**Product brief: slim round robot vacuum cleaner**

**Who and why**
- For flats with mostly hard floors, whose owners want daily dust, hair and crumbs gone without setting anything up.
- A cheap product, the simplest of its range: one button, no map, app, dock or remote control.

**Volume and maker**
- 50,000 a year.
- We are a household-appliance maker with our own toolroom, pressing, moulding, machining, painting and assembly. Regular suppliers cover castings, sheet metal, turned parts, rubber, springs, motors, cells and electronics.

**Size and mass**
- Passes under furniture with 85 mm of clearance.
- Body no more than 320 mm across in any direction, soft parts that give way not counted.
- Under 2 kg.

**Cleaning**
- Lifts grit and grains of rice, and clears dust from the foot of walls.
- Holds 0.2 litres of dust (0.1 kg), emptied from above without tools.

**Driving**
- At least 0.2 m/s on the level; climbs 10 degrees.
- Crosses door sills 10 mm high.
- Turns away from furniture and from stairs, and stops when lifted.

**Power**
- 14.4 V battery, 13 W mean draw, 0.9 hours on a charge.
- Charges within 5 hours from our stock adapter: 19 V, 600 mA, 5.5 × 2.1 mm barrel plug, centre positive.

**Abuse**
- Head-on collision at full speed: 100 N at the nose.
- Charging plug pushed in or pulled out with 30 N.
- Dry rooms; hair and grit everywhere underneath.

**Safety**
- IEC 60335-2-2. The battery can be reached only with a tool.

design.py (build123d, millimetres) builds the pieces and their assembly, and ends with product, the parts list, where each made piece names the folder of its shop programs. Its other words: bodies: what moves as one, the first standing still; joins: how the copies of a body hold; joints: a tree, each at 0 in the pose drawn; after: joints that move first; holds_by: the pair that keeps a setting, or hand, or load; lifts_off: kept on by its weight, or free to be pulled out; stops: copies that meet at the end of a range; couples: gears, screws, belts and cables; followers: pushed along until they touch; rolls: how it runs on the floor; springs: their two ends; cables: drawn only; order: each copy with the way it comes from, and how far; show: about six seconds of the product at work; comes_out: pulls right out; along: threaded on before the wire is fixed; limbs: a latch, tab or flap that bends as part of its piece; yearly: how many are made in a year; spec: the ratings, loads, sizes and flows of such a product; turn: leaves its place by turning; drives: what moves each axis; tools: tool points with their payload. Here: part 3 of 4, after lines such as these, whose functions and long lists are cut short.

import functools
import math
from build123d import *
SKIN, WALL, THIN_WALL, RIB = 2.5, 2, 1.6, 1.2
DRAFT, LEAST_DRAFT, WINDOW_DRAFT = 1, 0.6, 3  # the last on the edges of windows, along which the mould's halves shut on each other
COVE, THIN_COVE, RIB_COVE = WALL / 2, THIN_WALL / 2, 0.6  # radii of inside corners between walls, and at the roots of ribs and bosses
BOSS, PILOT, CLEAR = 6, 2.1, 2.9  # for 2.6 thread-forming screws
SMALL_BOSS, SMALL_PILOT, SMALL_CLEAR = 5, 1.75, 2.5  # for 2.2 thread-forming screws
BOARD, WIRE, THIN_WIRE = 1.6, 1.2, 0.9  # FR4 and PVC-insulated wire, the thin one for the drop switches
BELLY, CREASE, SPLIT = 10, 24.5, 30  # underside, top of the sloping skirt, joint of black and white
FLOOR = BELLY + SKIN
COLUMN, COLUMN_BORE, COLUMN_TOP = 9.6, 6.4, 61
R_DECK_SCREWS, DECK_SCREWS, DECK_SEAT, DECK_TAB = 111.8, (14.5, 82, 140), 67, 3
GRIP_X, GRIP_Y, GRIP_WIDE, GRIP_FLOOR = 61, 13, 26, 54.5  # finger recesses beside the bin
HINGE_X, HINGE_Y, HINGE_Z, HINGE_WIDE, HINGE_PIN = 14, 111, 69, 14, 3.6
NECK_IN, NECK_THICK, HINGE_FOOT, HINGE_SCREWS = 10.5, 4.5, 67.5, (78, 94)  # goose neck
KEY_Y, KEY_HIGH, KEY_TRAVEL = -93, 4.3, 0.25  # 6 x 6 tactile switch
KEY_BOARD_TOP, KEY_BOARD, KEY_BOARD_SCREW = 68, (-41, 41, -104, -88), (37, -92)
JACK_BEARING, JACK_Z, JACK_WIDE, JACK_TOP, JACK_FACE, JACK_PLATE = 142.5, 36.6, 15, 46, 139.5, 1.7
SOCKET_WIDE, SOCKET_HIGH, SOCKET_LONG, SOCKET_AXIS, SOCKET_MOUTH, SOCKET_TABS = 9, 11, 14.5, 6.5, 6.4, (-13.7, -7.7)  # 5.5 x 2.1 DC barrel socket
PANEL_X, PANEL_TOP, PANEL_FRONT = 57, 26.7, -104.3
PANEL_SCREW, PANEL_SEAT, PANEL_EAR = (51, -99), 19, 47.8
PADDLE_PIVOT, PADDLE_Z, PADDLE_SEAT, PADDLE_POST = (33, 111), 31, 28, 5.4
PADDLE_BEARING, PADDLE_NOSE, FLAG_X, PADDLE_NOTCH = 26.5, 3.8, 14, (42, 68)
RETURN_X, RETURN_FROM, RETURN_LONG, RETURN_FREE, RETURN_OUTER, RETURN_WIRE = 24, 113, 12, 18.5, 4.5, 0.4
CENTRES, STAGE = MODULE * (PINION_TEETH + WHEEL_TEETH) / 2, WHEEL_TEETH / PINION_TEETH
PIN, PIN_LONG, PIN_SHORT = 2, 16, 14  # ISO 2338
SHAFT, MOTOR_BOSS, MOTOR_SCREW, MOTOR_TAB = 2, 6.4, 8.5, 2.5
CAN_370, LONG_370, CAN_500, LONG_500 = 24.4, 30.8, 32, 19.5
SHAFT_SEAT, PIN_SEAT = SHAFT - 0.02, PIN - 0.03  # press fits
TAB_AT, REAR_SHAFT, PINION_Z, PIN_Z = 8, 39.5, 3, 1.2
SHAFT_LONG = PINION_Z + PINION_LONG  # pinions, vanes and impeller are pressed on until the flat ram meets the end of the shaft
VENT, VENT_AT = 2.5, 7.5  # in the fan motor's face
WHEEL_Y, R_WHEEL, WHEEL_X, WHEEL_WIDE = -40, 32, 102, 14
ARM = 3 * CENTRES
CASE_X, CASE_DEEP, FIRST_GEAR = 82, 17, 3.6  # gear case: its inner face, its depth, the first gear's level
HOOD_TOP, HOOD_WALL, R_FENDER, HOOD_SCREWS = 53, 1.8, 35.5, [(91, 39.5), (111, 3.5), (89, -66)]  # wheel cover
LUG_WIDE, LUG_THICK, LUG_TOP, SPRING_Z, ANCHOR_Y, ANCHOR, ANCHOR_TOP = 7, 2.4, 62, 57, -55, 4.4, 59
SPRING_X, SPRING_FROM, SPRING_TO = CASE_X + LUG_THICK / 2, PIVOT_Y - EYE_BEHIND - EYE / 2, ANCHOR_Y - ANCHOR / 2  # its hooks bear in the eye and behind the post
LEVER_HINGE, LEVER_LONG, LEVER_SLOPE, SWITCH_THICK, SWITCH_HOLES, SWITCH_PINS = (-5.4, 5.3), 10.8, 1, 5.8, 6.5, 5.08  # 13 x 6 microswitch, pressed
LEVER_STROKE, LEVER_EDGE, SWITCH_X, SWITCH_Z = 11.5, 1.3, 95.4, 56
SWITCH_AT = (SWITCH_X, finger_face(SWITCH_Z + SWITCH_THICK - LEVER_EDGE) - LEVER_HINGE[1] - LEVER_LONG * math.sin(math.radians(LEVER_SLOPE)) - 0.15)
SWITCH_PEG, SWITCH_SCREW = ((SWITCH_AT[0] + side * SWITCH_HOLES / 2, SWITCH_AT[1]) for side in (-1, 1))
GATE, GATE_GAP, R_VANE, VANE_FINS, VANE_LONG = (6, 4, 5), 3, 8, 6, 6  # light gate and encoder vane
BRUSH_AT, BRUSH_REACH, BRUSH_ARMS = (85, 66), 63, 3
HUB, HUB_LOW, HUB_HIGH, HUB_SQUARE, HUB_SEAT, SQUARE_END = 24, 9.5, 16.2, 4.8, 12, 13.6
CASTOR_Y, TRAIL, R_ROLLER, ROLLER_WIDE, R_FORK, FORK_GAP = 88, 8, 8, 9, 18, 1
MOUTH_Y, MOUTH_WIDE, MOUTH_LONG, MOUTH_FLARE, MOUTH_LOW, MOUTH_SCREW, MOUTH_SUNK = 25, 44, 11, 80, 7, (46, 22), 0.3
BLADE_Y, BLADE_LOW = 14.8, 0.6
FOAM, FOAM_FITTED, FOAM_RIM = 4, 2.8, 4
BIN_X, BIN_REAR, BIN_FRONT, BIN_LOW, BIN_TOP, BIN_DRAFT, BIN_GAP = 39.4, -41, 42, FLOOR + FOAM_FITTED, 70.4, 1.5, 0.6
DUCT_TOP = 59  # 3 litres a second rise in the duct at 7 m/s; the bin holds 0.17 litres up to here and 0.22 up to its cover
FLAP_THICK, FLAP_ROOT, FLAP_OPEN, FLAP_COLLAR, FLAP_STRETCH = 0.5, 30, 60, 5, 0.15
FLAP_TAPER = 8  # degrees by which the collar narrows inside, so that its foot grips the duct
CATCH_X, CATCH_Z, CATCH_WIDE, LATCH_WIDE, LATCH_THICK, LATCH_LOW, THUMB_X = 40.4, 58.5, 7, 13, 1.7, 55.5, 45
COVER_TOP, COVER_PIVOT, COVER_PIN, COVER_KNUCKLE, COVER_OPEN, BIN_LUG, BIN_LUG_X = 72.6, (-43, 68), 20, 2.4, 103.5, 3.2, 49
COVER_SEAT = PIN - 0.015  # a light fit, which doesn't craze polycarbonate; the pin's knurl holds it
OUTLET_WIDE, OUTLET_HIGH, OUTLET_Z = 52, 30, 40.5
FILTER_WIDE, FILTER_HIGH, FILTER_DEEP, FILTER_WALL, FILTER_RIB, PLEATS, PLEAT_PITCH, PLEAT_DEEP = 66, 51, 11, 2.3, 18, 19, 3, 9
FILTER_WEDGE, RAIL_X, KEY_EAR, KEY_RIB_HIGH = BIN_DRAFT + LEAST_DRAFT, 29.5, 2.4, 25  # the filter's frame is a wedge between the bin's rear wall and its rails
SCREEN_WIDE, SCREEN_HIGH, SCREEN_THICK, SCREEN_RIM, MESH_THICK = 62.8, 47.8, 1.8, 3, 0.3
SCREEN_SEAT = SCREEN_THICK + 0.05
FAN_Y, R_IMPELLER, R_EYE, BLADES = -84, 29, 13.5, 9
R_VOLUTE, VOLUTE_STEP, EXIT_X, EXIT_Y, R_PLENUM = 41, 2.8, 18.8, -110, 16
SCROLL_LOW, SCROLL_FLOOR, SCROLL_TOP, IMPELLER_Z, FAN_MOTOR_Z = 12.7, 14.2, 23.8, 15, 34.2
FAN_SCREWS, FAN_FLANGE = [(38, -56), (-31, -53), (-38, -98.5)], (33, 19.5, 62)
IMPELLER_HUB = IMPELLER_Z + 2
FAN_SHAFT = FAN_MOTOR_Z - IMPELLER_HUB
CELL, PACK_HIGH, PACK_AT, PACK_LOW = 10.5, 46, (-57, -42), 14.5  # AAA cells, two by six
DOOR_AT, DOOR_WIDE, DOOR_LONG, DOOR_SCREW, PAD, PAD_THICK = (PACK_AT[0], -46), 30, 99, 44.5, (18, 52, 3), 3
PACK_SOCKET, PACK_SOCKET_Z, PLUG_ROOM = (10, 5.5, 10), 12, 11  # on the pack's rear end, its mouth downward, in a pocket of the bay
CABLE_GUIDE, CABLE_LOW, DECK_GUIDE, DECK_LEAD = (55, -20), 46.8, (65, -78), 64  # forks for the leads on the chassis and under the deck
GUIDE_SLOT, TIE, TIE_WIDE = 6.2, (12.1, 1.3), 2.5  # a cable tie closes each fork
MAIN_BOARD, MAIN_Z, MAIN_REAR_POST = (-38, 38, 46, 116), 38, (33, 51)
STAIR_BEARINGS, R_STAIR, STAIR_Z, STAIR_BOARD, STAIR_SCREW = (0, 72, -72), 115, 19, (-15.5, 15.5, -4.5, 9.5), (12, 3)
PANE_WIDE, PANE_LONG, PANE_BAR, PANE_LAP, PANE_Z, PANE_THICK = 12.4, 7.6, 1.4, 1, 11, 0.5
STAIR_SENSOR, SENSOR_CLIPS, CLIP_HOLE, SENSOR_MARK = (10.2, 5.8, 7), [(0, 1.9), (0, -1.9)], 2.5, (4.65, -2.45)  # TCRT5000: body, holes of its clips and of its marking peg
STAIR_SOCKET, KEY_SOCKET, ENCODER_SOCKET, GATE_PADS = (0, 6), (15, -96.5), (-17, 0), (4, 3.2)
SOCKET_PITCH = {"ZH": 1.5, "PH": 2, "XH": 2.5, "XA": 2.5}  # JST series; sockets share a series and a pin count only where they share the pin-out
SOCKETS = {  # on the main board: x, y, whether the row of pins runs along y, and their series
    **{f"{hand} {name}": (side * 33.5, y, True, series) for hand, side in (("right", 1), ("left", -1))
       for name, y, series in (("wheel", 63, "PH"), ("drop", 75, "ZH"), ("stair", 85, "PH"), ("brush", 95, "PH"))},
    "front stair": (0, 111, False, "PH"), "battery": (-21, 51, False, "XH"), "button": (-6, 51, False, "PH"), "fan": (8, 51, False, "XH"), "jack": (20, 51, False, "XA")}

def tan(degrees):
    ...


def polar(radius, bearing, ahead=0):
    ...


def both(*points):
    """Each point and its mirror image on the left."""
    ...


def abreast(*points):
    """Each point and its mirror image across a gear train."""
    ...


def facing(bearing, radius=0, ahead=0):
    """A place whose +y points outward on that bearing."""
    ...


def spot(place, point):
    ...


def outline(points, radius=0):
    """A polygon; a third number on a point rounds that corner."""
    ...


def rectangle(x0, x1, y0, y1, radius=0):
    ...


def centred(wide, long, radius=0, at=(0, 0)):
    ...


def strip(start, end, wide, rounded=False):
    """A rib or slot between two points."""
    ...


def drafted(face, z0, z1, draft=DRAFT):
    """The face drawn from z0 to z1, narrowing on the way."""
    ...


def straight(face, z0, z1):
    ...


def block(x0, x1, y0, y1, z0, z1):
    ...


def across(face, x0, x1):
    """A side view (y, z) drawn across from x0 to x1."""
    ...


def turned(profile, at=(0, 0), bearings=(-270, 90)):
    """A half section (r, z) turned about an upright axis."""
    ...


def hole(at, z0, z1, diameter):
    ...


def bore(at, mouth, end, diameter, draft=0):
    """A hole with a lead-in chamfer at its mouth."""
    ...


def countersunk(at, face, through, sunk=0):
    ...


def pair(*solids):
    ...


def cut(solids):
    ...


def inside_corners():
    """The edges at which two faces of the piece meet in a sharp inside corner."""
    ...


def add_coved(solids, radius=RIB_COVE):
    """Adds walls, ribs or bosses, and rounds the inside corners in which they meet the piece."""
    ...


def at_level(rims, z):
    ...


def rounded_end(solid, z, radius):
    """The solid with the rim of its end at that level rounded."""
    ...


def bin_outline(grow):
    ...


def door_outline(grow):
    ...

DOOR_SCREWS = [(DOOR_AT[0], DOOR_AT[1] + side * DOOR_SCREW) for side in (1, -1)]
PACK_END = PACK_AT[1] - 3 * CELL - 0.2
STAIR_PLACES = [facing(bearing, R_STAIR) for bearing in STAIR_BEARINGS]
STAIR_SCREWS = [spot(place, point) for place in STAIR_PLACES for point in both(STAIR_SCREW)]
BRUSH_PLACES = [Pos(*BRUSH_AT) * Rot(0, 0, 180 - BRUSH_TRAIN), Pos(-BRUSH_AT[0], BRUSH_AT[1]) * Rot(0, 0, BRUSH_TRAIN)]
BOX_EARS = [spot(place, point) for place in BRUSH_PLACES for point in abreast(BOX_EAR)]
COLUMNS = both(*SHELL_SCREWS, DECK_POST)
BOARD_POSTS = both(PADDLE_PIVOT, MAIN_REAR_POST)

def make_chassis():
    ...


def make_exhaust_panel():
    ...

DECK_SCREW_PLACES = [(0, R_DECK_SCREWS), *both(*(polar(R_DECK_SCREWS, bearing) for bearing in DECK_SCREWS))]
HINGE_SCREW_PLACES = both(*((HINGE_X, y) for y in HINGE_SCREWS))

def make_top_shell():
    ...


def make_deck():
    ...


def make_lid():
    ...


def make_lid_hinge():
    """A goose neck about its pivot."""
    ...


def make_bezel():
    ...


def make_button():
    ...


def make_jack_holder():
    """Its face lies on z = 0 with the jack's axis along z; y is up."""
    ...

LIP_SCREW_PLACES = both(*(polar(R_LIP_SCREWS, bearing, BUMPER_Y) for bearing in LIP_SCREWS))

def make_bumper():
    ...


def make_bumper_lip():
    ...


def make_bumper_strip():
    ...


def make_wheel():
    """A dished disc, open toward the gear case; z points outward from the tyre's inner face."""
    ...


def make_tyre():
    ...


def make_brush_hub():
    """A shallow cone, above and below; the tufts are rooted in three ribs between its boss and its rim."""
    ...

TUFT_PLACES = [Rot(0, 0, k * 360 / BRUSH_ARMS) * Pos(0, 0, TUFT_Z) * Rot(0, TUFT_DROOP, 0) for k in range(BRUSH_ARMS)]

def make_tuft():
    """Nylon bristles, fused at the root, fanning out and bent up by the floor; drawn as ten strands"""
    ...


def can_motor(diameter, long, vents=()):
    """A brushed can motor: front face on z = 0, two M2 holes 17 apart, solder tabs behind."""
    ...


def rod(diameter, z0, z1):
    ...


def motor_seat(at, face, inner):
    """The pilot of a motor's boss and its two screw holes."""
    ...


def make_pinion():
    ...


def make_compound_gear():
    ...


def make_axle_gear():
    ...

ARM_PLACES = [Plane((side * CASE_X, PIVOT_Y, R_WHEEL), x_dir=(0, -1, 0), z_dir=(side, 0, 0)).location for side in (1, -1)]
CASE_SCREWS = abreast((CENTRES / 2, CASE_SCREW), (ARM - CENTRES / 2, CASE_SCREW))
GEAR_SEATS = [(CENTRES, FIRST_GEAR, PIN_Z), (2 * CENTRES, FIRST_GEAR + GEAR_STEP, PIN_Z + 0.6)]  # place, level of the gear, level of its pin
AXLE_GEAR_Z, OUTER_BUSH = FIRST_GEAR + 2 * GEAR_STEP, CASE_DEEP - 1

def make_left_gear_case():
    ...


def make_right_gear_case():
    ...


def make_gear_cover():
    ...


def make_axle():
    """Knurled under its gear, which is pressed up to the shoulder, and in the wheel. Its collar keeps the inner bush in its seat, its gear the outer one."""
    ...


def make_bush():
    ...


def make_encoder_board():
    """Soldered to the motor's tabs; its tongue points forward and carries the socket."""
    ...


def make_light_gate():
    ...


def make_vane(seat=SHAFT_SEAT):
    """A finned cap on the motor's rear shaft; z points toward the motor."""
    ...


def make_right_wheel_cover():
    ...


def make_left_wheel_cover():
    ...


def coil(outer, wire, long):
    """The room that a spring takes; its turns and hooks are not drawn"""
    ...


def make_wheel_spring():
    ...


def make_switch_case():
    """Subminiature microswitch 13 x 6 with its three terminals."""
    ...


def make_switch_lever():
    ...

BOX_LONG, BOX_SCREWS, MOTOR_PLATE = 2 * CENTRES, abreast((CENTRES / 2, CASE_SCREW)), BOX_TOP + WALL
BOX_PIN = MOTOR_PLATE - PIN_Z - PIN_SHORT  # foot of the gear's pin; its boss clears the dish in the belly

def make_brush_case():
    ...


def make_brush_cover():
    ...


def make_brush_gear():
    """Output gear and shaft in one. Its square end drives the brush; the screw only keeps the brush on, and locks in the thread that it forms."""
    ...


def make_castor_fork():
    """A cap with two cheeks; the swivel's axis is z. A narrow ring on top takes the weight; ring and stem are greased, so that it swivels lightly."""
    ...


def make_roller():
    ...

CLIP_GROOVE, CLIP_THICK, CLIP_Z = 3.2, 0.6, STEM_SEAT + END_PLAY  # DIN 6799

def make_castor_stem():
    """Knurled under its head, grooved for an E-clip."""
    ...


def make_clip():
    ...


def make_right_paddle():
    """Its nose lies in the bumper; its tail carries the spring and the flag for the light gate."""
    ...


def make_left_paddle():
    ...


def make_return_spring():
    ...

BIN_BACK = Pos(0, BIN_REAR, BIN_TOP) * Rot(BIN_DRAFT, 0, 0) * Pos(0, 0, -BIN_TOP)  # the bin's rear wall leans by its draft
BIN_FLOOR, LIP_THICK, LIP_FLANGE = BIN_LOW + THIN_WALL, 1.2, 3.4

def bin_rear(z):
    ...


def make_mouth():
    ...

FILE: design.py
def blade_section():
    front, rear, under = BLADE_Y + LIP_THICK / 2, BLADE_Y - LIP_THICK / 2, BELLY - LIP_THICK
    return [(front, BELLY), (front - LIP_FLANGE, BELLY), (front - LIP_FLANGE, under), (rear, under), (rear + 0.4, BLADE_LOW), (front, BLADE_LOW)]


def make_floor_lip():
    """A soft blade behind the mouth; its flange is clamped under the belly."""
    with BuildPart() as blade:
        with BuildSketch(Plane.YZ):
            add(outline(blade_section()))
        extrude(amount=MOUTH_FLARE / 2, both=True)
    return blade.part


def gasket(wide, long):
    with BuildPart() as foam:
        with BuildSketch():
            RectangleRounded(wide + 2 * FOAM_RIM, long + 2 * FOAM_RIM, 3 + FOAM_RIM)
            RectangleRounded(wide, long, 3, mode=Mode.SUBTRACT)
        extrude(amount=FOAM)
    return foam.part


def make_inlet_gasket():
    return gasket(MOUTH_WIDE, MOUTH_LONG)


def make_outlet_gasket():
    return gasket(OUTLET_WIDE, OUTLET_HIGH)


def make_filter_gasket():
    return gasket(FILTER_WIDE - 2 * FOAM_RIM, FILTER_HIGH - 2 * FOAM_RIM)


FILTER_PLACE = BIN_BACK * Pos(0, THIN_WALL + FOAM_FITTED, BIN_FLOOR + FILTER_HIGH / 2) * Rot(-90, 0, 0)
FILTER_FRONT = Pos(0, 0, FILTER_DEEP + FILTER_HIGH / 2 * tan(FILTER_WEDGE)) * Rot(-FILTER_WEDGE, 0, 0)
RAIL_Y = spot(FILTER_PLACE, (0, FILTER_HIGH / 2, FILTER_DEEP))[1]


def duct_outline(z, grow):
    """The inside of the bin's inlet duct at that height; it narrows by its draft."""
    grow -= (z - BIN_LOW) * tan(LEAST_DRAFT)
    return centred(MOUTH_WIDE + 2 * grow, MOUTH_LONG + 2 * grow, 3 + grow, (0, MOUTH_Y))


def duct(grow):
    return drafted(duct_outline(BIN_LOW, grow), BIN_LOW, DUCT_TOP, LEAST_DRAFT)

def along_bin(side, y0, y1):
    """A view from behind (x, z), drawn along the bin's side; y counts from the middle of the finger recess."""
    return Plane.XZ * straight(side, -GRIP_Y - y0, -GRIP_Y - y1)


def side_lug(side, y0, y1, low, draft=LEAST_DRAFT):
    """The same, drafted from the bin's rim downward."""
    return along_bin(outline(side), y0 - 1, y1 + 1) & drafted(rectangle(-60, 60, GRIP_Y + y0, GRIP_Y + y1), COVER_TOP, low - 1, draft)


def cover_pin(diameter, y0=-COVER_PIN / 2 - 1, y1=COVER_PIN / 2 + 1):
    return along_bin(Pos(*COVER_PIVOT) * Face(Wire.make_circle(diameter / 2)), y0, y1)


def outlet_window(y0, y1):
    return Plane.XZ * straight(centred(OUTLET_WIDE, OUTLET_HIGH, 3, (0, OUTLET_Z)), -y0, -y1)


def make_bin():
    within, wall = drafted(bin_outline(-THIN_WALL / 2), BIN_TOP, BIN_LOW + 0.5, BIN_DRAFT), BIN_X - 1
    lug = [(wall, BIN_TOP), (BIN_LUG_X, BIN_TOP), (BIN_LUG_X - 0.1, BIN_TOP - 1.8), (BIN_LUG_X - 3.5, BIN_TOP - 5.4), (wall, BIN_TOP - 7)]
    catch = [(wall, BIN_TOP), (CATCH_X + 0.1, BIN_TOP), (CATCH_X, CATCH_Z + 0.7), (wall, CATCH_Z + 0.7 - CATCH_X + wall)]
    with BuildPart() as box:
        add(rounded_end(drafted(bin_outline(0), BIN_TOP, BIN_LOW, BIN_DRAFT), BIN_LOW, THIN_COVE + THIN_WALL))
        # Four lugs for the fingers; the left two also carry the cover's pin and stop the open cover. The catch stands between the right two.
        add([*pair(*(side_lug(lug, y, y + BIN_LUG, BIN_TOP - 7) for y in (-COVER_PIN / 2, COVER_PIN / 2 - BIN_LUG))), side_lug(catch, -CATCH_WIDE / 2, CATCH_WIDE / 2, LATCH_LOW)])
        cut([drafted(bin_outline(-THIN_WALL), BIN_TOP, BIN_FLOOR, BIN_DRAFT), cover_pin(COVER_SEAT)])
        # Dirt rises in the duct and falls out behind it. Two rails hold the filter on its gasket over its whole height; two ribs meet its ears if it is put in back to front.
        rails = [drafted(rectangle(RAIL_X, 50, RAIL_Y, RAIL_Y + 2.6), BIN_FLOOR - 0.1, BIN_FLOOR + FILTER_HIGH, LEAST_DRAFT),
                 drafted(rectangle(FILTER_WIDE / 2 + 0.2, 50, RAIL_Y - FOAM_FITTED - WALL, RAIL_Y - FOAM_FITTED - 0.2), BIN_FLOOR - 0.1, BIN_FLOOR + KEY_RIB_HIGH, LEAST_DRAFT)]
        add([duct(THIN_WALL), *pair(*(rail & within for rail in rails))])
        fillet(inside_corners().filter_by(lambda edge: edge.bounding_box().min.Z < BIN_FLOOR + 0.01), THIN_COVE)
        cut([duct(0), outlet_window(BIN_REAR - 1, BIN_REAR + 5)])
    return box.part


FLAP_HINGE = MOUTH_Y + MOUTH_LONG / 2 + THIN_WALL - (DUCT_TOP - BIN_LOW) * tan(LEAST_DRAFT)


def flap_bore():
    return drafted(duct_outline(DUCT_TOP, THIN_WALL - FLAP_STRETCH), DUCT_TOP, DUCT_TOP - FLAP_COLLAR, FLAP_TAPER)


def make_inlet_flap():
    """A collar, stretched over the duct, and a leaf that lies on the duct's rim. The air lifts the leaf with about 100 Pa; it falls shut when the fan stops."""
    low, high, grip = DUCT_TOP - FLAP_COLLAR, DUCT_TOP - 0.3, THIN_WALL - FLAP_STRETCH
    with BuildPart() as flap:
        add(drafted(duct_outline(high, grip + 1.4), high, low, LEAST_DRAFT))
        add(block(-FLAP_ROOT / 2, FLAP_ROOT / 2, FLAP_HINGE, FLAP_HINGE + 1.2, high, DUCT_TOP + FLAP_THICK))
        cut(flap_bore())
        add([straight(duct_outline(DUCT_TOP, THIN_WALL - 0.6), DUCT_TOP, DUCT_TOP + FLAP_THICK), block(-FLAP_ROOT / 2, FLAP_ROOT / 2, MOUTH_Y, FLAP_HINGE, DUCT_TOP, DUCT_TOP + FLAP_THICK)])
    return flap.part


def latch_window():
    return drafted(rectangle(BIN_X + 0.2, THUMB_X, GRIP_Y - CATCH_WIDE / 2 - 0.1, GRIP_Y + CATCH_WIDE / 2 + 0.1), CATCH_Z, COVER_TOP + 1, -WINDOW_DRAFT)


def make_bin_cover():
    head, (x, z), r = BIN_FLOOR + FILTER_HIGH + 0.7, COVER_PIVOT, COVER_KNUCKLE
    inner, outer, lean = BIN_X + 0.15, BIN_X + 0.15 + LATCH_THICK, 0.2
    latch = [(BIN_X - 1, COVER_TOP), (BIN_X - 1, BIN_TOP), (inner, BIN_TOP), (inner + lean, CATCH_Z - 0.6), (CATCH_X + 0.5, LATCH_LOW), (THUMB_X, LATCH_LOW, 0.5), (THUMB_X, LATCH_LOW + 1.5, 0.5),
             (outer + lean, LATCH_LOW + 1.5), (outer, COVER_TOP, 0.8)]
    knuckle = [(1 - BIN_X, COVER_TOP), (1 - BIN_X, BIN_TOP), (x + r + 0.05, BIN_TOP), (x + r, z - r, r - 0.1), (x - r, z - r, r - 0.1), (x - r - 0.05, BIN_TOP), (x - r, COVER_TOP)]
    half = COVER_PIN / 2 - BIN_LUG - 0.15
    with BuildPart() as cover:
        add(straight(bin_outline(0), BIN_TOP, COVER_TOP))
        # A lip enters the bin on three sides, and two ribs keep the filter down.
        add((drafted(bin_outline(-THIN_WALL - 0.15), BIN_TOP, BIN_TOP - 2.2, 3) - straight(bin_outline(-THIN_WALL - 0.15 - RIB), BIN_TOP, 60)) & block(6 - BIN_X, 50, -50, 50, 60, 80))
        add(pair(drafted(rectangle(FILTER_RIB - RIB / 2, FILTER_RIB + RIB / 2, RAIL_Y - FILTER_DEEP - 3, RAIL_Y), BIN_TOP, head)))
        # It is hinged on the left. On the right a springy stirrup hooks under the bin's catch; a thumb under its lip frees it.
        add([side_lug(knuckle, -half, half, z - r), side_lug(latch, -LATCH_WIDE / 2, LATCH_WIDE / 2, LATCH_LOW, WINDOW_DRAFT)])
        cut([cover_pin(PIN + 0.2), latch_window()])
    return cover.part


def make_filter_frame():
    """The fine filter is potted in it, and the coarse screen lies loose in its front. z points forward, y down. Its ears let it go into the bin one way only."""
    ledge = FILTER_FRONT * block(-50, 50, -50, 50, -SCREEN_SEAT, 10)
    with BuildPart() as frame:
        add([drafted(centred(FILTER_WIDE, FILTER_HIGH, 2), 0, FILTER_DEEP + 3, LEAST_DRAFT), straight(centred(FILTER_WIDE + 2 * KEY_EAR, FILTER_HIGH - 5, 1), 0, WALL)])
        cut([FILTER_FRONT * block(-50, 50, -50, 50, 0, 10), straight(centred(SCREEN_WIDE + 0.3, SCREEN_HIGH + 0.4, 1), 0, FILTER_DEEP + 3) & ledge,
             drafted(centred(FILTER_WIDE - 2 * FILTER_WALL, FILTER_HIGH - 2 * FILTER_WALL, 0.4), 0, FILTER_DEEP + 3, LEAST_DRAFT)])
        # The foot's front edge is bevelled, which leads it in and clears the coves of the bin's rails.
        foot = FILTER_HIGH / 2
        cut(across(outline([(foot - THIN_COVE, FILTER_DEEP + 0.1), (foot + 0.1, FILTER_DEEP - THIN_COVE), (foot + 0.1, FILTER_DEEP + 0.1)]), -FILTER_WIDE, FILTER_WIDE))
    return frame.part


def make_screen_mesh():
    """The weave is not drawn"""
    with BuildPart() as mesh:
        with BuildSketch():
            RectangleRounded(SCREEN_WIDE - SCREEN_RIM, SCREEN_HIGH - SCREEN_RIM, 1)
        extrude(amount=-MESH_THICK)
    return mesh.part


def make_coarse_screen():
    """A washable frame of six windows, moulded onto the back of its mesh; z points toward the dust."""
    wide, high = (SCREEN_WIDE - 2 * SCREEN_RIM + WALL) / 3, (SCREEN_HIGH - 2 * SCREEN_RIM + WALL) / 2
    with BuildPart() as screen:
        with BuildSketch():
            RectangleRounded(SCREEN_WIDE, SCREEN_HIGH, 1.2)
            with GridLocations(wide, high, 3, 2):
                RectangleRounded(wide - WALL, high - WALL, 1.5, mode=Mode.SUBTRACT)
        extrude(amount=-SCREEN_THICK)
        cut(make_screen_mesh())
    return screen.part


def make_filter():
    """Pleated filter paper in a card rim."""
    wide, high, deep, half = FILTER_WIDE - 2 * FILTER_WALL - 0.4, FILTER_HIGH - 2 * FILTER_WALL - 0.4, PLEAT_DEEP, PLEAT_PITCH / 2 - 0.35
    with BuildPart() as pleats:
        add(straight(centred(wide, high), 0, deep))
        with BuildSketch(Plane.XZ):
            for face, fold, count in ((0, deep - 0.4, PLEATS), (deep, 0.4, PLEATS + 1)):
                with GridLocations(PLEAT_PITCH, 0, count, 1):
                    add(outline([(-half, face), (half, face), (0, fold)]))
        extrude(amount=high / 2 - 1.7, both=True, mode=Mode.SUBTRACT)
    return pleats.part


def volute(grow):
    """Four arcs about the corners of a small square, and a straight outlet to the rear."""
    a, r = VOLUTE_STEP / 2, R_VOLUTE - VOLUTE_STEP / 2 + grow
    centres = [(a, FAN_Y - a), (a, FAN_Y + a), (-a, FAN_Y + a), (-a, FAN_Y - a)]
    last = math.degrees(math.acos((centres[3][1] - EXIT_Y) / (r - 3 * VOLUTE_STEP)))
    with BuildSketch() as plan:
        with BuildLine():
            arcs = [CenterArc(centre, r - k * VOLUTE_STEP, 90 * k, 90 if k < 3 else last) for k, centre in enumerate(centres)]
            Polyline(arcs[3] @ 1, (R_VOLUTE + grow, EXIT_Y), arcs[0] @ 0)
        make_face()
    return plan.face()


def fan_ears(z0, z1):
    return [straight(strip(at, Vector(at) + (Vector(0, FAN_Y) - Vector(at)).normalized() * 7, 7.4, rounded=True), z0, z1) for at in FAN_SCREWS]


def scroll_outlet():
    return drafted(rectangle(EXIT_X, R_VOLUTE + 0.4, EXIT_Y - 4, EXIT_Y + 2), SCROLL_TOP, SCROLL_FLOOR, WINDOW_DRAFT)


def make_scroll():
    wing = PANEL_FRONT - 1
    with BuildPart() as scroll:
        add([drafted(volute(THIN_WALL), SCROLL_TOP, SCROLL_LOW, LEAST_DRAFT), *fan_ears(SCROLL_TOP - WALL, SCROLL_TOP),
             drafted(centred(94.4, 1.7, 0, (0, wing)), SCROLL_TOP, SCROLL_LOW, LEAST_DRAFT)])  # the wings close the exhaust chamber
        cut([rounded_end(drafted(volute(0), SCROLL_TOP, SCROLL_FLOOR, LEAST_DRAFT), SCROLL_FLOOR, THIN_COVE), scroll_outlet(),
             *(hole(at, SCROLL_TOP - WALL, SCROLL_TOP, CLEAR) for at in FAN_SCREWS)])
    return scroll.part


def flange_face(z):
    return bin_rear(z) - FOAM_FITTED


def funnel(grow):
    """From the bin's outlet down to the impeller's eye. Its inside opens forward, for a side core."""
    front, knee, rear, plate = flange_face(OUTLET_Z) + 1.5, FAN_Y + R_PLENUM, FAN_Y - R_PLENUM - 4, SCROLL_TOP + THIN_WALL
    plan = outline([(OUTLET_WIDE / 2 + grow, front), (R_PLENUM - 2 + grow, FAN_Y - R_PLENUM - grow, R_PLENUM - 3 + grow), (2 - R_PLENUM - grow, FAN_Y - R_PLENUM - grow, R_PLENUM - 3 + grow), (-OUTLET_WIDE / 2 - grow, front)])
    top, roof, fall = OUTLET_Z + OUTLET_HIGH / 2, FAN_MOTOR_Z - WALL, tan(LEAST_DRAFT)
    if grow:
        side = [(front, SCROLL_TOP), (front, top + WALL), (front - 7, top + WALL), (knee - 1, FAN_MOTOR_Z + 1.5), (knee - 1.5, FAN_MOTOR_Z), (rear, FAN_MOTOR_Z), (rear, SCROLL_TOP)]
    else:
        side = [(front, plate - 0.2), (front, top), (front - 6, top - 0.1), (knee - 0.5, roof + (R_PLENUM - 0.5) * fall), (rear, roof - (FAN_Y - rear) * fall), (rear, plate - 0.2 + (front - rear) * fall)]
    body = across(outline(side), -40, 40) & drafted(plan, SCROLL_TOP, 70, LEAST_DRAFT)
    return body if grow else body.fillet(THIN_COVE, body.edges().filter_by(lambda edge: edge.bounding_box().size.Y > 1 or edge.center().Y < FAN_Y))


def make_fan_housing():
    wide, low, high = FAN_FLANGE
    plate, back = SCROLL_TOP + THIN_WALL, flange_face(high) - THIN_WALL
    flange = outline([(flange_face(low), low), (flange_face(high), high), (back, high), (back - 0.45, SCROLL_TOP), (flange_face(low) - 1.65, SCROLL_TOP), (flange_face(low) - 1.45, low)])
    ends = drafted(centred(2 * wide, 20, 0, (0, back)), SCROLL_TOP, high, LEAST_DRAFT) + drafted(centred(2 * wide, 20, 0, (0, back)), SCROLL_TOP, low, LEAST_DRAFT)
    with BuildPart() as housing:
        add([straight(volute(THIN_WALL), SCROLL_TOP, plate), *fan_ears(SCROLL_TOP, plate),
             block(0.5 - PANEL_X, PANEL_X - 0.5, -140, PANEL_FRONT, SCROLL_TOP, plate) & hole((0, 0), 0, 30, 269)])  # roof of the exhaust chamber
        add_coved(funnel(THIN_WALL), THIN_COVE)
        add_coved(across(flange, -40, 40) & ends)
        # A curved wall behind the motor backs the button board against a hard press.
        rest, clear = KEY_BOARD_TOP - BOARD - 0.3, CAN_370 / 2 + 1
        add_coved(turned([(clear, FAN_MOTOR_Z - 1), (clear + 2, FAN_MOTOR_Z - 1), (clear + 1.65, rest), (clear + 0.35, rest)], (0, FAN_Y)) & drafted(rectangle(-7, 7, -110, FAN_Y), FAN_MOTOR_Z - 2, rest + 1, LEAST_DRAFT))
        # Through two holes the fan draws cooling air down through its motor.
        cut([hole((x, FAN_Y + y), FAN_MOTOR_Z, FAN_MOTOR_Z - 3, VENT) for x, y in abreast((0, VENT_AT))])
        cut([funnel(0), across(outline([(flange_face(0), 0), (flange_face(80), 80), (0, 80), (0, 0)]), -40, 40), hole((0, FAN_Y), SCROLL_TOP, plate + 1, 2 * R_EYE),
             *(hole(at, SCROLL_TOP, plate, CLEAR) for at in FAN_SCREWS), *(Pos(0, FAN_Y) * Rot(0, 0, 90) * s for s in motor_seat((0, 0), FAN_MOTOR_Z, FAN_MOTOR_Z - 3))])
    return housing.part


def make_impeller(seat=SHAFT_SEAT):
    """Backward-curved blades on a back plate; it turns clockwise, seen from above."""
    plate, top, hub = IMPELLER_Z + 1.4, SCROLL_TOP - 0.8, FAN_MOTOR_Z - 8
    middle = Edge.make_three_point_arc((R_EYE - 2, 0, 0), (*polar(20, 57), 0), (*polar(R_IMPELLER - 1, 35), 0))
    with BuildPart() as impeller:
        add(turned([(0, IMPELLER_HUB), (2, IMPELLER_HUB), (4.5, IMPELLER_Z), (R_IMPELLER, IMPELLER_Z), (R_IMPELLER, plate), (5.6, plate), (3, plate + 2.4), (2.8, hub), (0, hub)]))
        with BuildSketch(mode=Mode.PRIVATE) as blade:
            SlotArc(middle, 1.4)
        add([Rot(0, 0, k * 360 / BLADES) * drafted(blade.face(), plate, top, LEAST_DRAFT) for k in range(BLADES)])
        fillet(at_level(inside_corners(), plate), 0.7)
        cut(bore((0, 0), hub, IMPELLER_Z, seat))
    return impeller.part


# ---------------------------------------------------------------- Battery, boards and sensors
def make_battery():
    """Sleeved cells with a keyed three-pole socket on the rear end."""
    wide, long, high = PACK_SOCKET
    with BuildPart() as pack:
        with BuildSketch():
            RectangleRounded(2 * CELL + 0.4, 6 * CELL + 0.4, CELL / 2)
        extrude(amount=PACK_HIGH)
        fillet(at_level(pack.edges(), PACK_HIGH), COVE)
        add(block(-wide / 2, wide / 2, PACK_END - PACK_AT[1] - long, PACK_END - PACK_AT[1], PACK_SOCKET_Z, PACK_SOCKET_Z + high))
    return pack.part


def make_battery_door():
    with BuildPart() as door:
        add(straight(door_outline(0), BELLY, FLOOR))
        cut([countersunk(at, BELLY, SKIN) for at in DOOR_SCREWS])
    return door.part


def make_battery_pad():
    with BuildPart() as pad:
        with BuildSketch():
            RectangleRounded(*PAD)
        extrude(amount=PAD_THICK)
    return pad.part


def circuit_board(size, holes, diameter):
    with BuildPart() as board:
        with BuildSketch():
            add(rectangle(*size, 2))
            with Locations(*holes):
                Circle(diameter / 2, mode=Mode.SUBTRACT)
        extrude(amount=BOARD)
    return board.part


def make_main_board():
    return circuit_board(MAIN_BOARD, BOARD_POSTS, CLEAR)


def make_button_board():
    return circuit_board(KEY_BOARD, both(KEY_BOARD_SCREW), SMALL_CLEAR)


def make_stair_board():
    with BuildPart() as board:
        add(circuit_board(STAIR_BOARD, both(STAIR_SCREW), SMALL_CLEAR))
        cut([*(hole(at, 0, BOARD, CLIP_HOLE) for at in SENSOR_CLIPS), hole(SENSOR_MARK, 0, BOARD, 1)])
    return board.part


def make_stair_sensor():
    """Reflective infrared pair, looking down from z = 0; its two clips pass through the board."""
    wide, long, high = STAIR_SENSOR
    with BuildPart() as sensor:
        add([straight(centred(wide, long, 0.8), 0, -high), *(straight(centred(1.6, 1.2, 0, at), 0, BOARD + 1.4) for at in SENSOR_CLIPS)])
        cut([hole(at, -high, 0.6 - high, 3.2) for at in both((2.3, 0))])
    return sensor.part


PANE = ((PANE_WIDE - PANE_BAR) / 2 + PANE_LAP - 0.2, PANE_LONG + 2 * PANE_LAP - 0.2, 1)
PANE_PLACES = [Pos(side * (PANE_BAR / 2 + 0.1 + PANE[0] / 2), 0, PANE_Z) for side in (1, -1)]


def make_pane():
    """Emitter and receiver have a pane each, so that none pipes light from one to the other."""
    with BuildPart() as pane:
        with BuildSketch():
            RectangleRounded(*PANE)
        extrude(amount=PANE_THICK)
    return pane.part


def make_cable_tie():
    wide, long = TIE
    with BuildPart() as tie:
        with BuildSketch():
            RectangleRounded(wide + 2, long + 2, 1)
            Rectangle(wide, long, mode=Mode.SUBTRACT)
        extrude(amount=TIE_WIDE / 2, both=True)
        add(block(wide / 2 + 0.5, wide / 2 + 4.5, -1.8, 1.8, -2.2, 2.2))
    return tie.part


def make_key_body():
    with BuildPart() as body:
        add([straight(centred(6, 6), 0, 3.5), *(straight(centred(9, 0.7, 0, at), 0, 0.3) for at in abreast((0, 2.25)))])
        cut(hole((0, 0), 2.2, 3.5, 3.7))
    return body.part


def make_key_plunger():
    return rod(3.5, 2.7, KEY_HIGH)


def make_socket():
    """DC barrel socket 5.5 x 2.1: its mouth lies on y = 0 and faces +y."""
    along = lambda radius, y0, y1: Pos(0, 0, SOCKET_AXIS) * (Plane.XZ * hole((0, 0), -y0, -y1, 2 * radius))
    with BuildPart() as socket:
        add([block(-SOCKET_WIDE / 2, SOCKET_WIDE / 2, -3.5, 0, 0, SOCKET_HIGH), block(-SOCKET_WIDE / 2, SOCKET_WIDE / 2, -SOCKET_LONG, -3, 0, SOCKET_AXIS), along(4, -3, -SOCKET_LONG),
             *(straight(centred(2.4, 0.4, 0, (0, y)), 0, -3.5) for y in SOCKET_TABS)])
        cut(along(SOCKET_MOUTH / 2, 0, -9.5))
        add(along(1, -1, -9.5))
    return socket.part


# ---------------------------------------------------------------- Screws
def pan_screw(diameter, long, head, high, tip):
    r = diameter / 2
    with BuildPart() as screw:
        add(turned([(0, -long), (r - tip * 0.45, -long), (r, tip - long), (r, 0), (head / 2, 0), (head / 2, high, high / 2), (0, high)]))
        cut([block(-x, x, -y, y, high * 0.4, high) for x, y in ((r, r / 4), (r / 4, r))])
    return screw.part


def make_sunk_screw():
    with BuildPart() as screw:
        add(turned([(0, -8), (0.4, -8), (1.3, -6), (1.3, -1.5), (2.5, -0.3), (2.5, 0), (0, 0)]))
        cut([block(-x, x, -y, y, -1, 0) for x, y in ((1.3, 0.3), (0.3, 1.3))])
    return screw.part


# ---------------------------------------------------------------- Where the pieces stand; of each pair the right one comes first
def downward(places, z):
    return [Pos(*at, z) for at in places]


def upward(places, z):
    return [Pos(*at, z) * FLIP for at in places]


def within(parents, *places):
    return [parent * place for parent in parents for place in places]


FLIP, SIDES = Rot(180, 0, 0), (1, -1)
WHEEL_PLACES = [Pos(side * WHEEL_X, WHEEL_Y, R_WHEEL) * Rot(0, side * 90, 0) for side in SIDES]
HUB_PLACES = [place * Rot(0, 0, side * 90) for place, side in zip(BRUSH_PLACES, SIDES)]
BRUSH_MOTORS = within(BRUSH_PLACES, Pos(BOX_LONG, 0, MOTOR_PLATE) * FLIP)
FAN_MOTOR = Pos(0, FAN_Y, FAN_MOTOR_Z) * Rot(0, 0, 90) * FLIP
ENCODERS = within(ARM_PLACES, Pos(0, 0, -LONG_370) * FLIP)
SWITCH_PLACES = [Pos(*SWITCH_AT, SWITCH_Z + SWITCH_THICK) * Rot(0, 180, 0), Pos(-SWITCH_AT[0], SWITCH_AT[1], SWITCH_Z)]
HINGE_PLACES = [Plane((side * HINGE_X, HINGE_Y, HINGE_Z), x_dir=(0, 1, 0), z_dir=(1, 0, 0)).location for side in SIDES]
CASTOR_AXLE = Pos(0, CASTOR_Y - TRAIL, R_ROLLER) * Rot(0, 90, 0)
SOCKET_PLACE = facing(JACK_BEARING, JACK_FACE - JACK_PLATE) * Pos(0, 0, JACK_Z - SOCKET_AXIS)
MOTOR_SCREWS = [Pos(*at, WALL) for at in abreast((0, MOTOR_SCREW))]

if __name__ == "__main__":
    screw, long_screw, small_screw = pan_screw(2.6, 8, 4.9, 2.1, 2), pan_screw(2.6, 10, 4.9, 2.1, 2), pan_screw(2.2, 6.5, 4.2, 1.8, 1.7)
    deck_screw = pan_screw(2.2, 8, 4.2, 1.8, 1.7)
    motor_screw, switch_screw, sunk_screw, washer = pan_screw(2, 4, 4, 1.6, 0.25), pan_screw(1.7, 10, 3.2, 1.4, 1.3), make_sunk_screw(), coil(6, 1.65, 0.5)
    motor_370, motor_500, pin, short_pin = can_motor(CAN_370, LONG_370), can_motor(CAN_500, LONG_500), rod(PIN, 0, PIN_LONG), rod(PIN, 0, PIN_SHORT)
    wheel_shaft, brush_shaft, fan_shaft = rod(SHAFT, -REAR_SHAFT, SHAFT_LONG), rod(SHAFT, -LONG_500, SHAFT_LONG), rod(SHAFT, -LONG_370, FAN_SHAFT)
    pinion, compound_gear, axle_gear, axle, bush, gear_cover = make_pinion(), make_compound_gear(), make_axle_gear(), make_axle(), make_bush(), make_gear_cover()
    wheel, tyre, encoder_board, light_gate, vane = make_wheel(), make_tyre(), make_encoder_board(), make_light_gate(), make_vane()
    wheel_spring, return_spring, switch_case, switch_lever = make_wheel_spring(), make_return_spring(), make_switch_case(), make_switch_lever()
    brush_case, brush_cover, brush_gear, brush_hub, tuft = make_brush_case(), make_brush_cover(), make_brush_gear(), make_brush_hub(), make_tuft()
    stair_board, stair_sensor, pane, lid_hinge, cable_tie = make_stair_board(), make_stair_sensor(), make_pane(), make_lid_hinge(), make_cable_tie()
    assembly = Compound(children=[
        Location() * make_chassis(),  # Chassis-1
        Location() * make_exhaust_panel(),  # Exhaust panel-1
        *[place * screw for place in downward(both(PANEL_SCREW), PANEL_SEAT + WALL)],  # Panel screw
        Location() * make_top_shell(),  # Top shell-1
        Location() * make_deck(),  # Deck-1
        *[place * deck_screw for place in upward(DECK_SCREW_PLACES, DECK_SEAT - DECK_TAB)],  # Deck screw
        *[place * screw for place in upward(COLUMNS, COLUMN_TOP - WALL)],  # Shell screw
        Location() * make_lid(),  # Lid-1
        *[place * lid_hinge for place in HINGE_PLACES],  # Lid hinge
        *[place * long_screw for place in upward(HINGE_SCREW_PLACES, HINGE_FOOT - NECK_THICK)],  # Hinge screw
        Location() * make_bezel(),  # Bezel-1
        Location() * make_button(),  # Button-1
        Pos(0, 0, KEY_BOARD_TOP - BOARD) * make_button_board(),  # Button board-1
        Pos(0, KEY_Y, KEY_BOARD_TOP) * make_key_body(),  # Tactile switch-1
        Pos(0, KEY_Y, KEY_BOARD_TOP) * make_key_plunger(),  # Tactile switch plunger-1
        *[place * small_screw for place in upward(both(KEY_BOARD_SCREW), KEY_BOARD_TOP - BOARD)],  # Button board screw
        facing(JACK_BEARING, JACK_FACE) * Pos(0, 0, JACK_Z) * Rot(0, 0, 180) * Rot(90, 0, 0) * make_jack_holder(),  # Jack holder-1
        SOCKET_PLACE * make_socket(),  # Charging socket-1
        Location() * make_bumper(),  # Bumper-1
        Location() * make_bumper_lip(),  # Bumper lip-1
        Location() * make_bumper_strip(),  # Bumper strip-1
        *[place * small_screw for place in upward(LIP_SCREW_PLACES, SPLIT - WALL)],  # Lip screw
        Pos(*PADDLE_PIVOT) * make_right_paddle(),  # Right paddle-1
        Pos(-PADDLE_PIVOT[0], PADDLE_PIVOT[1]) * make_left_paddle(),  # Left paddle-1
        *[Pos(side * RETURN_X, RETURN_FROM, PADDLE_Z) * Rot(-90, 0, 0) * return_spring for side in SIDES],  # Return spring
        ARM_PLACES[0] * make_right_gear_case(),  # Right gear case-1
        ARM_PLACES[1] * make_left_gear_case(),  # Left gear case-1
        *[place * gear_cover for place in ARM_PLACES],  # Gear cover
        *[place * small_screw for place in within(ARM_PLACES, *downward(CASE_SCREWS, CASE_DEEP + WALL))],  # Gear cover screw
        *[place * motor_370 for place in ARM_PLACES],  # Wheel motor
        *[place * wheel_shaft for place in ARM_PLACES],  # Wheel motor shaft
        *[place * motor_screw for place in within([*ARM_PLACES, *BRUSH_MOTORS, FAN_MOTOR], *MOTOR_SCREWS)],  # Motor screw
        *[place * pinion for place in within([*ARM_PLACES, *BRUSH_MOTORS], Pos(0, 0, PINION_Z))],  # Pinion
        *[place * pin for place in within(ARM_PLACES, *(Pos(x, 0, foot) for x, _, foot in GEAR_SEATS))],  # Gear pin
        *[place * short_pin for place in within(BRUSH_PLACES, Pos(CENTRES, 0, BOX_PIN))],  # Brush gear pin
        *[place * compound_gear for place in within(ARM_PLACES, *(Pos(x, 0, level) for x, level, _ in GEAR_SEATS)) + within(BRUSH_MOTORS, Pos(-CENTRES, 0, FIRST_GEAR))],  # Compound gear
        *[place * axle_gear for place in within(ARM_PLACES, Pos(ARM, 0, AXLE_GEAR_Z))],  # Axle gear
        *[place * axle for place in within(ARM_PLACES, Pos(ARM, 0))],  # Axle
        *[place * bush for place in within(ARM_PLACES, Pos(ARM, 0, WALL), Pos(ARM, 0, OUTER_BUSH))],  # Bush
        *[place * wheel for place in WHEEL_PLACES],  # Wheel
        *[place * tyre for place in WHEEL_PLACES],  # Tyre
        *[place * encoder_board for place in ENCODERS],  # Encoder board
        *[place * light_gate for place in within(ENCODERS, Pos(R_VANE, 0, BOARD)) + upward(both((FLAG_X, PADDLE_PIVOT[1])), MAIN_Z)],  # Light gate
        *[place * vane for place in within(ARM_PLACES, Pos(0, 0, -REAR_SHAFT))],  # Encoder vane
        Location() * make_right_wheel_cover(),  # Right wheel cover-1
        Location() * make_left_wheel_cover(),  # Left wheel cover-1
        *[place * screw for place in downward(both(*HOOD_SCREWS), SPLIT + WALL)],  # Wheel cover screw
        *[Pos(side * SPRING_X, SPRING_FROM, SPRING_Z) * Rot(90, 0, 0) * wheel_spring for side in SIDES],  # Wheel spring
        *[place * washer for place in downward(both((SPRING_X, ANCHOR_Y)), ANCHOR_TOP)],  # Anchor washer
        *[place * small_screw for place in downward(both((SPRING_X, ANCHOR_Y)), ANCHOR_TOP + 0.5)],  # Anchor screw
        *[place * switch_case for place in SWITCH_PLACES],  # Drop switch

        *[place * switch_lever for place in SWITCH_PLACES],  # Drop switch lever
        *[place * switch_screw for place in downward(both(SWITCH_SCREW), SWITCH_Z + SWITCH_THICK)],  # Switch screw
        *[place * brush_case for place in BRUSH_PLACES],  # Brush gear case
        *[place * brush_cover for place in BRUSH_PLACES],  # Brush gear cover
        *[place * small_screw for place in within(BRUSH_PLACES, *downward(BOX_SCREWS, MOTOR_PLATE))],  # Brush cover screw
        *[place * long_screw for place in downward(BOX_EARS, MOTOR_PLATE)],  # Brush drive screw
        *[place * motor_500 for place in BRUSH_MOTORS],  # Brush motor
        *[place * brush_shaft for place in BRUSH_MOTORS],  # Brush motor shaft
        *[place * brush_gear for place in BRUSH_PLACES],  # Brush gear
        *[place * brush_hub for place in HUB_PLACES],  # Brush hub
        *[place * tuft for place in within(HUB_PLACES, *TUFT_PLACES)],  # Bristle tuft
        *[place * screw for place in upward(both(BRUSH_AT), HUB_SEAT)],  # Hub screw
        Pos(0, CASTOR_Y) * make_castor_fork(),  # Castor fork-1
        Pos(0, CASTOR_Y) * make_castor_stem(),  # Castor stem-1
        Pos(0, CASTOR_Y, CLIP_Z) * make_clip(),  # Castor clip-1
        CASTOR_AXLE * make_roller(),  # Castor roller-1
        CASTOR_AXLE * Pos(0, 0, -PIN_SHORT / 2) * rod(PIN, 0, PIN_SHORT),  # Castor pin-1
        Location() * make_mouth(),  # Suction mouth-1
        Location() * make_floor_lip(),  # Floor lip-1
        *[place * sunk_screw for place in upward(both(MOUTH_SCREW), MOUTH_LOW + MOUTH_SUNK)],  # Mouth screw
        Pos(0, MOUTH_Y, FLOOR) * make_inlet_gasket(),  # Inlet gasket-1
        Location() * make_bin(),  # Bin-1
        Location() * make_bin_cover(),  # Bin cover-1
        Pos(COVER_PIVOT[0], GRIP_Y + COVER_PIN / 2, COVER_PIVOT[1]) * Rot(90, 0, 0) * rod(PIN, 0, COVER_PIN),  # Bin cover pin-1
        Location() * make_inlet_flap(),  # Inlet flap-1
        FILTER_PLACE * FILTER_FRONT * make_coarse_screen(),  # Coarse screen-1
        FILTER_PLACE * FILTER_FRONT * make_screen_mesh(),  # Screen mesh-1
        FILTER_PLACE * make_filter_frame(),  # Filter frame-1
        FILTER_PLACE * make_filter(),  # Fine filter-1
        FILTER_PLACE * Pos(0, 0, -FOAM) * make_filter_gasket(),  # Filter gasket-1
        BIN_BACK * Pos(0, -FOAM_FITTED, OUTLET_Z) * Rot(-90, 0, 0) * make_outlet_gasket(),  # Outlet gasket-1
        Location() * make_scroll(),  # Fan scroll-1
        Location() * make_fan_housing(),  # Fan housing-1
        FAN_MOTOR * can_motor(CAN_370, LONG_370, both((VENT_AT, 0))),  # Fan motor-1
        FAN_MOTOR * fan_shaft,  # Fan motor shaft-1
        Pos(0, FAN_Y) * make_impeller(),  # Impeller-1
        *[place * long_screw for place in downward(FAN_SCREWS, SCROLL_TOP + THIN_WALL)],  # Fan screw
        Pos(*PACK_AT, PACK_LOW) * make_battery(),  # Battery-1
        Pos(*PACK_AT, FLOOR) * make_battery_pad(),  # Battery pad-1
        Location() * make_battery_door(),  # Battery door-1
        *[place * sunk_screw for place in upward(DOOR_SCREWS, BELLY)],  # Door screw
        Pos(0, 0, MAIN_Z) * make_main_board(),  # Main board-1
        *[place * screw for place in downward(BOARD_POSTS, MAIN_Z + BOARD)],  # Main board screw
        *[place * pane for place in within(STAIR_PLACES, *PANE_PLACES)],  # Sensor pane
        *[place * stair_board for place in within(STAIR_PLACES, Pos(0, 0, STAIR_Z))],  # Stair sensor board
        *[place * stair_sensor for place in within(STAIR_PLACES, Pos(0, 0, STAIR_Z))],  # Stair sensor
        *[place * small_screw for place in downward(STAIR_SCREWS, STAIR_Z + BOARD)],  # Sensor screw
        *[place * cable_tie for place in (Pos(*CABLE_GUIDE, CABLE_LOW + 6), Pos(*DECK_GUIDE, DECK_LEAD - 2.4))],  # Cable tie
    ])


# ---------------------------------------------------------------- The product
UP, DOWN, AHEAD, BEHIND, RIGHT, LEFT = [0, 0, 1], [0, 0, -1], [0, 1, 0], [0, -1, 0], [1, 0, 0], [-1, 0, 0]
WHITE, BLACK, GREY, NATURAL = "#f1f0ea plastic", "#1c1d20 plastic", "#55585c plastic", "#f4f1e4 plastic"
PAIRS = [("right", 1, 1), ("left", -1, 2)]  # name, side, number of its copies


def copies(name, *numbers):
    return [f"{name}-{n}" for n in numbers]


def several(name, each, number=1):
    """The copies of one group, where each group has so many."""
    return copies(name, *range(each * (number - 1) + 1, each * number + 1))


def made(material, finish, *names, **more):
    return {name: {"folder": name.lower().replace(" ", "_"), "material": material, "finish": finish, **more} for name in names}


def bought(what, *names, **more):
    return {name: {"bought": what, **more} for name in names}


def motor_unit(name, what, grams, shaft_grams=1):
    holes = [{"male": False, "d": 2, "pitch": 0.4, "from": [*at, 0], "to": [*at, -3]} for at in abreast((0, MOTOR_SCREW))]
    return {**bought(what, name, material="steel", finish="zinc steel", grams=grams, threads=holes), **bought(what, name + " shaft", material="steel", finish="steel", grams=shaft_grams)}


def put(names, way=None, travel=30, **more):
    return {"put": [names] if isinstance(names, str) else names, **({"from": way, "travel": travel} if way else {}), **more}


def group(name, *steps):
    return {"group": name, "steps": list(steps)}


def hinge(name, on, at, axis, **more):
    return {"name": name, "type": "hinge", "on": on, "moves": name, "at": list(at), "axis": axis, **more}


def mesh(follower, driver, *between):
    return {"follows": follower, "drive": driver, "ratio": -STAGE, "between": list(between)}


def wheel_module(hand, side, n):
    out, inward, case = [side, 0, 0], [-side, 0, 0], f"{hand.title()} gear case-1"
    first, second = several("Compound gear", 2, n)
    inner, outer = several("Bush", 2, n)
    return group(f"{hand} wheel module", put(case), put(inner, out), put([f"Wheel motor-{n}", f"Wheel motor shaft-{n}"], inward), put(several("Motor screw", 2, n), out), put(f"Pinion-{n}", out),
                 put(several("Gear pin", 2, n), out), put(first, out), put(second, out),
                 group(f"{hand} axle", put(f"Axle-{n}"), put(f"Axle gear-{n}", out)), put(f"@{hand} axle", out),
                 group(f"{hand} gear cover", put(f"Gear cover-{n}"), put(outer, inward)), put(f"@{hand} gear cover", out), put(several("Gear cover screw", 4, n), out),
                 group(f"{hand} wheel", put(f"Wheel-{n}"), put(f"Tyre-{n}", inward)), put(f"@{hand} wheel", out),
                 group(f"{hand} encoder", put(f"Encoder board-{n}"), put(f"Light gate-{n}", inward)), put(f"@{hand} encoder", inward), put(f"Encoder vane-{n}", inward))


def brush_drive(hand, n):
    return group(f"{hand} brush drive", put(f"Brush gear case-{n}"), put(f"Brush gear pin-{n}", UP), put(f"Brush gear-{n}", UP), put(f"Compound gear-{n + 4}", UP),
                 group(f"{hand} brush motor", put(f"Brush gear cover-{n}"), put([f"Brush motor-{n}", f"Brush motor shaft-{n}"], UP), put(several("Motor screw", 2, n + 2), DOWN), put(f"Pinion-{n + 2}", DOWN)),
                 put(f"@{hand} brush motor", UP), put(several("Brush cover screw", 2, n), UP))


def side_brush(hand, n):
    ways = [list(Plane(HUB_PLACES[n - 1] * place).x_dir) for place in TUFT_PLACES]
    return group(f"{hand} brush", put(f"Brush hub-{n}"), *(put(bristles, way, 15) for bristles, way in zip(several("Bristle tuft", BRUSH_ARMS, n), ways)))


def harness(socket, colours, starts, way, body="frame"):
    """One wire for each pin of a socket on the main board: from its terminal, along a common way, and down into the socket.
    `starts` gives the first points of each wire."""
    x, y, along_y, series = SOCKETS[socket]
    pitch, wires = SOCKET_PITCH[series], []
    for k, (colour, start) in enumerate(zip(colours, starts)):
        pin = k - (len(colours) - 1) / 2
        pad = (x, y + pin * pitch) if along_y else (x + pin * pitch, y)
        run = [tuple(Vector(point) + Vector(spread) * pin * (WIRE + 0.1)) for point, spread in way]
        points = [[body, point] for point in start] + [["frame", point] for point in (*run, (*pad, MAIN_Z + 11), (*pad, MAIN_Z + BOARD))]
        wires.append({"d": THIN_WIRE if series == "ZH" else WIRE, "finish": f"{colour} plastic", "through": [[on, [round(c, 1) for c in point]] for on, point in points]})
    return wires


def stair_harness(name, n, way):
    starts = [[spot(STAIR_PLACES[n], (x, STAIR_SOCKET[1], z)) for z in (STAIR_Z + BOARD, STAIR_Z + 14)] for x in (-2, 0, 2)]
    return harness(name, ("red", "white", "black"), starts, way)


def side_harnesses(hand, side, n):
    way = lambda *points: [((side * x, y, z), (side * sx, sy, sz)) for (x, y, z), (sx, sy, sz) in points]
    encoder = [[spot(ENCODERS[n - 1], (ENCODER_SOCKET[0] + x, 2 * pin, BOARD + z)) for x, z in ((0, 0), (-4, 2.4), (-9, 2.4))] for pin in (2, 1, 0, -1, -2)]
    brush = [[spot(BRUSH_MOTORS[n - 1], (0, y * side, -LONG_500 - z)) for z in (MOTOR_TAB, MOTOR_TAB + 4)] for y in (-TAB_AT, TAB_AT)]
    switch = [[spot(SWITCH_PLACES[n - 1], (x, y, SWITCH_THICK / 2)) for y in (-5, -10)] for x in (0, -SWITCH_PINS)]
    return [*harness(f"{hand} wheel", ("red", "orange", "white", "blue", "black"), encoder, way(((48, 51, 41), RIGHT), ((47, 57, 51), RIGHT), ((40, 62, 56), AHEAD)), f"{hand} arm"),
            *harness(f"{hand} brush", ("red", "black"), brush, way(((41, 95, 58), AHEAD))),
            *harness(f"{hand} drop", ("yellow", "yellow"), switch, way(((98, -13, 63), RIGHT), ((98, -7, 67), RIGHT), ((96, 26, 66), RIGHT), ((79, 54, 56), AHEAD), ((42, 74, 57), AHEAD))),
            *stair_harness(f"{hand} stair", n, way(((111, 42, 54), AHEAD), ((92, 58, 62), AHEAD), ((43, 84, 62), AHEAD)))]


def beside_bin(z, socket):
    """From the rear along the bin's right side, over the wheel motor, to the board's rear edge."""
    x, y = CABLE_GUIDE
    return [((x, y - 4, z), RIGHT), ((x, y + 4, z), RIGHT), ((x, 27, z), RIGHT), ((49, 43, z + 2), RIGHT), ((SOCKETS[socket][0] + 11, 49, z + 9), BEHIND)]


SERVICE_LOOP = [(DECK_GUIDE[1] - 4, DECK_LEAD), (DECK_GUIDE[1] + 3, DECK_LEAD), (-70, 57), (-71, 24), (-64, 17), (-57, 24), (-56, 32), (-50, 37), (-44, 32), (-43, 24), (-36, 17)]
PACK_LEAD = [(PACK_END - y, PACK_LOW + z) for y, z in ((2.5, PACK_SOCKET_Z), (2.5, 5), (6, 1.5), (9.7, 5), (9.5, 30), (7.5, PACK_HIGH - 1), (7, PACK_HIGH + 3), (1, PACK_HIGH + 5.5))]
FAN_TAB = FAN_MOTOR_Z + LONG_370 + MOTOR_TAB
product = {
    "name": "Robot vacuum cleaner",
    "yearly": 50000,
    "pieces": {
        **made("ABS", WHITE, "Top shell", "Deck", "Lid", "Bumper"),
        **made("ABS", BLACK, "Chassis", "Exhaust panel", "Bumper lip", "Jack holder", "Wheel", "Suction mouth", "Battery door", "Right wheel cover", "Left wheel cover", "Fan scroll", "Fan housing",
               "Right gear case", "Left gear case", "Gear cover"),
        **made("ABS", GREY, "Filter frame", "Coarse screen"),
        **made("ABS", "#c9cdd6 plastic", "Bezel"),
        **made("PC", "#3c3e42 plastic", "Button"),
        **made("PC", "clear", "Bin", "Bin cover", "Sensor pane"),
        **made("acetal (POM)", NATURAL, "Compound gear"),
        **made("PA6-GF30", NATURAL, "Lid hinge"),
        **made("acetal (POM)", BLACK, "Right paddle", "Left paddle", "Encoder vane", "Castor fork", "Brush gear case", "Brush gear cover"),
        **made("PA6", NATURAL, "Axle gear", "Brush gear"),
        **made("PA6", BLACK, "Castor roller", "Brush hub"),
        **made("PA6-GF30", BLACK, "Impeller"),
        **made("TPE", "black rubber", "Tyre", "Floor lip"),
        **made("silicone", "grey rubber", "Inlet flap"),
        **made("rubber", "#4a4846 rubber", "Bumper strip"),
        **made("foam", "black foam", "Inlet gasket", "Outlet gasket", "Filter gasket", "Battery pad"),
        **made("sintered bronze", "bronze", "Pinion"),
        **made("cold-heading steel C10C", "nickel", "Axle", "Castor stem"),
        **made("stainless steel 304", "stainless steel", "Wheel spring", "Return spring"),
        **made("FR4", "green", "Main board", "Button board", "Encoder board", "Stair sensor board"),
        **motor_unit("Wheel motor", "brushed DC motor 370 with knurled rear shaft, 12 V, 5600 rpm, 2 W", 51),
        **motor_unit("Brush motor", "brushed DC motor 500, 12 V, 3200 rpm, 0.8 W", 44, 0.7),
        **motor_unit("Fan motor", "vented brushed DC motor 370 with knurled shaft, 12 V, 14000 rpm, 7.5 W", 55),
        **bought("Ni-MH battery pack 14.4 V 850 mAh, 12 AAA cells with resettable fuse, thermistor and 3-pole socket", "Battery", material="steel", finish="green plastic", grams=165),
        **bought("lever microswitch 13 x 6, 3 A, solder pins", "Drop switch", material="pbt", finish="black plastic", grams=0.5),
        **bought("lever microswitch 13 x 6, 3 A, solder pins", "Drop switch lever", material="stainless steel 301", finish="stainless steel", grams=0.1),
        **bought("tactile switch 6 x 6 x 4.3, surface mount, 1.6 N", "Tactile switch", material="pa6", finish="black plastic", grams=0.25),
        **bought("tactile switch 6 x 6 x 4.3, surface mount, 1.6 N", "Tactile switch plunger", material="pom", finish="grey plastic", grams=0.03),
        **bought("DC barrel socket 5.5 x 2.1, 24 V 2.5 A", "Charging socket", material="pbt", finish="black plastic", grams=1.6),
        **bought("slotted infrared light gate, 3 mm gap, surface mount, 20 mA", "Light gate", material="pbt", finish="black plastic", grams=0.15),
        **bought("reflective infrared sensor TCRT5000, pulsed with 30 mA", "Stair sensor", material="pbt", finish="black plastic", grams=0.4),
        **bought("pleated HEPA filter 61 x 46 x 9", "Fine filter", material="paper", finish="white paper", grams=5),
        **bought("woven nylon filter mesh 60 x 45, 0.25 mm openings", "Screen mesh", material="fabric", finish="white fabric", grams=0.3),
        **bought("nylon cable tie 2.5 x 100", "Cable tie", material="PA6", finish="white plastic", grams=0.1, flexible=True),
        **bought("tuft of nylon bristles 0.2 x 58", "Bristle tuft", material="PA6", finish="#cfc6b4 plastic", grams=0.4, flexible=True),
        **bought("sintered bronze bush 5 x 9 x 4", "Bush", material="sintered bronze SINT-A50, oil-soaked", finish="bronze", grams=1.15),
        **bought("ISO2338 2x16", "Gear pin"),
        **bought("ISO2338 2x14", "Brush gear pin", "Castor pin"),
        **bought("hinge pin 2 x 20, knurled at one end", "Bin cover pin", material="steel", finish="zinc steel", grams=0.5),  # the knurl is not drawn
        **bought("DIN6799 3.2", "Castor clip"),
        **bought("ISO7089 M2.5", "Anchor washer"),
        **bought("ISO7045 M2x4", "Motor screw"),  # with a locking patch
        **bought("TAPPING 2.6x8", "Shell screw", "Panel screw", "Wheel cover screw", "Main board screw", "Hub screw"),
        **bought("TAPPING 1.7x10", "Switch screw"),
        **bought("TAPPING 2.6x10", "Brush drive screw", "Fan screw", "Hinge screw"),
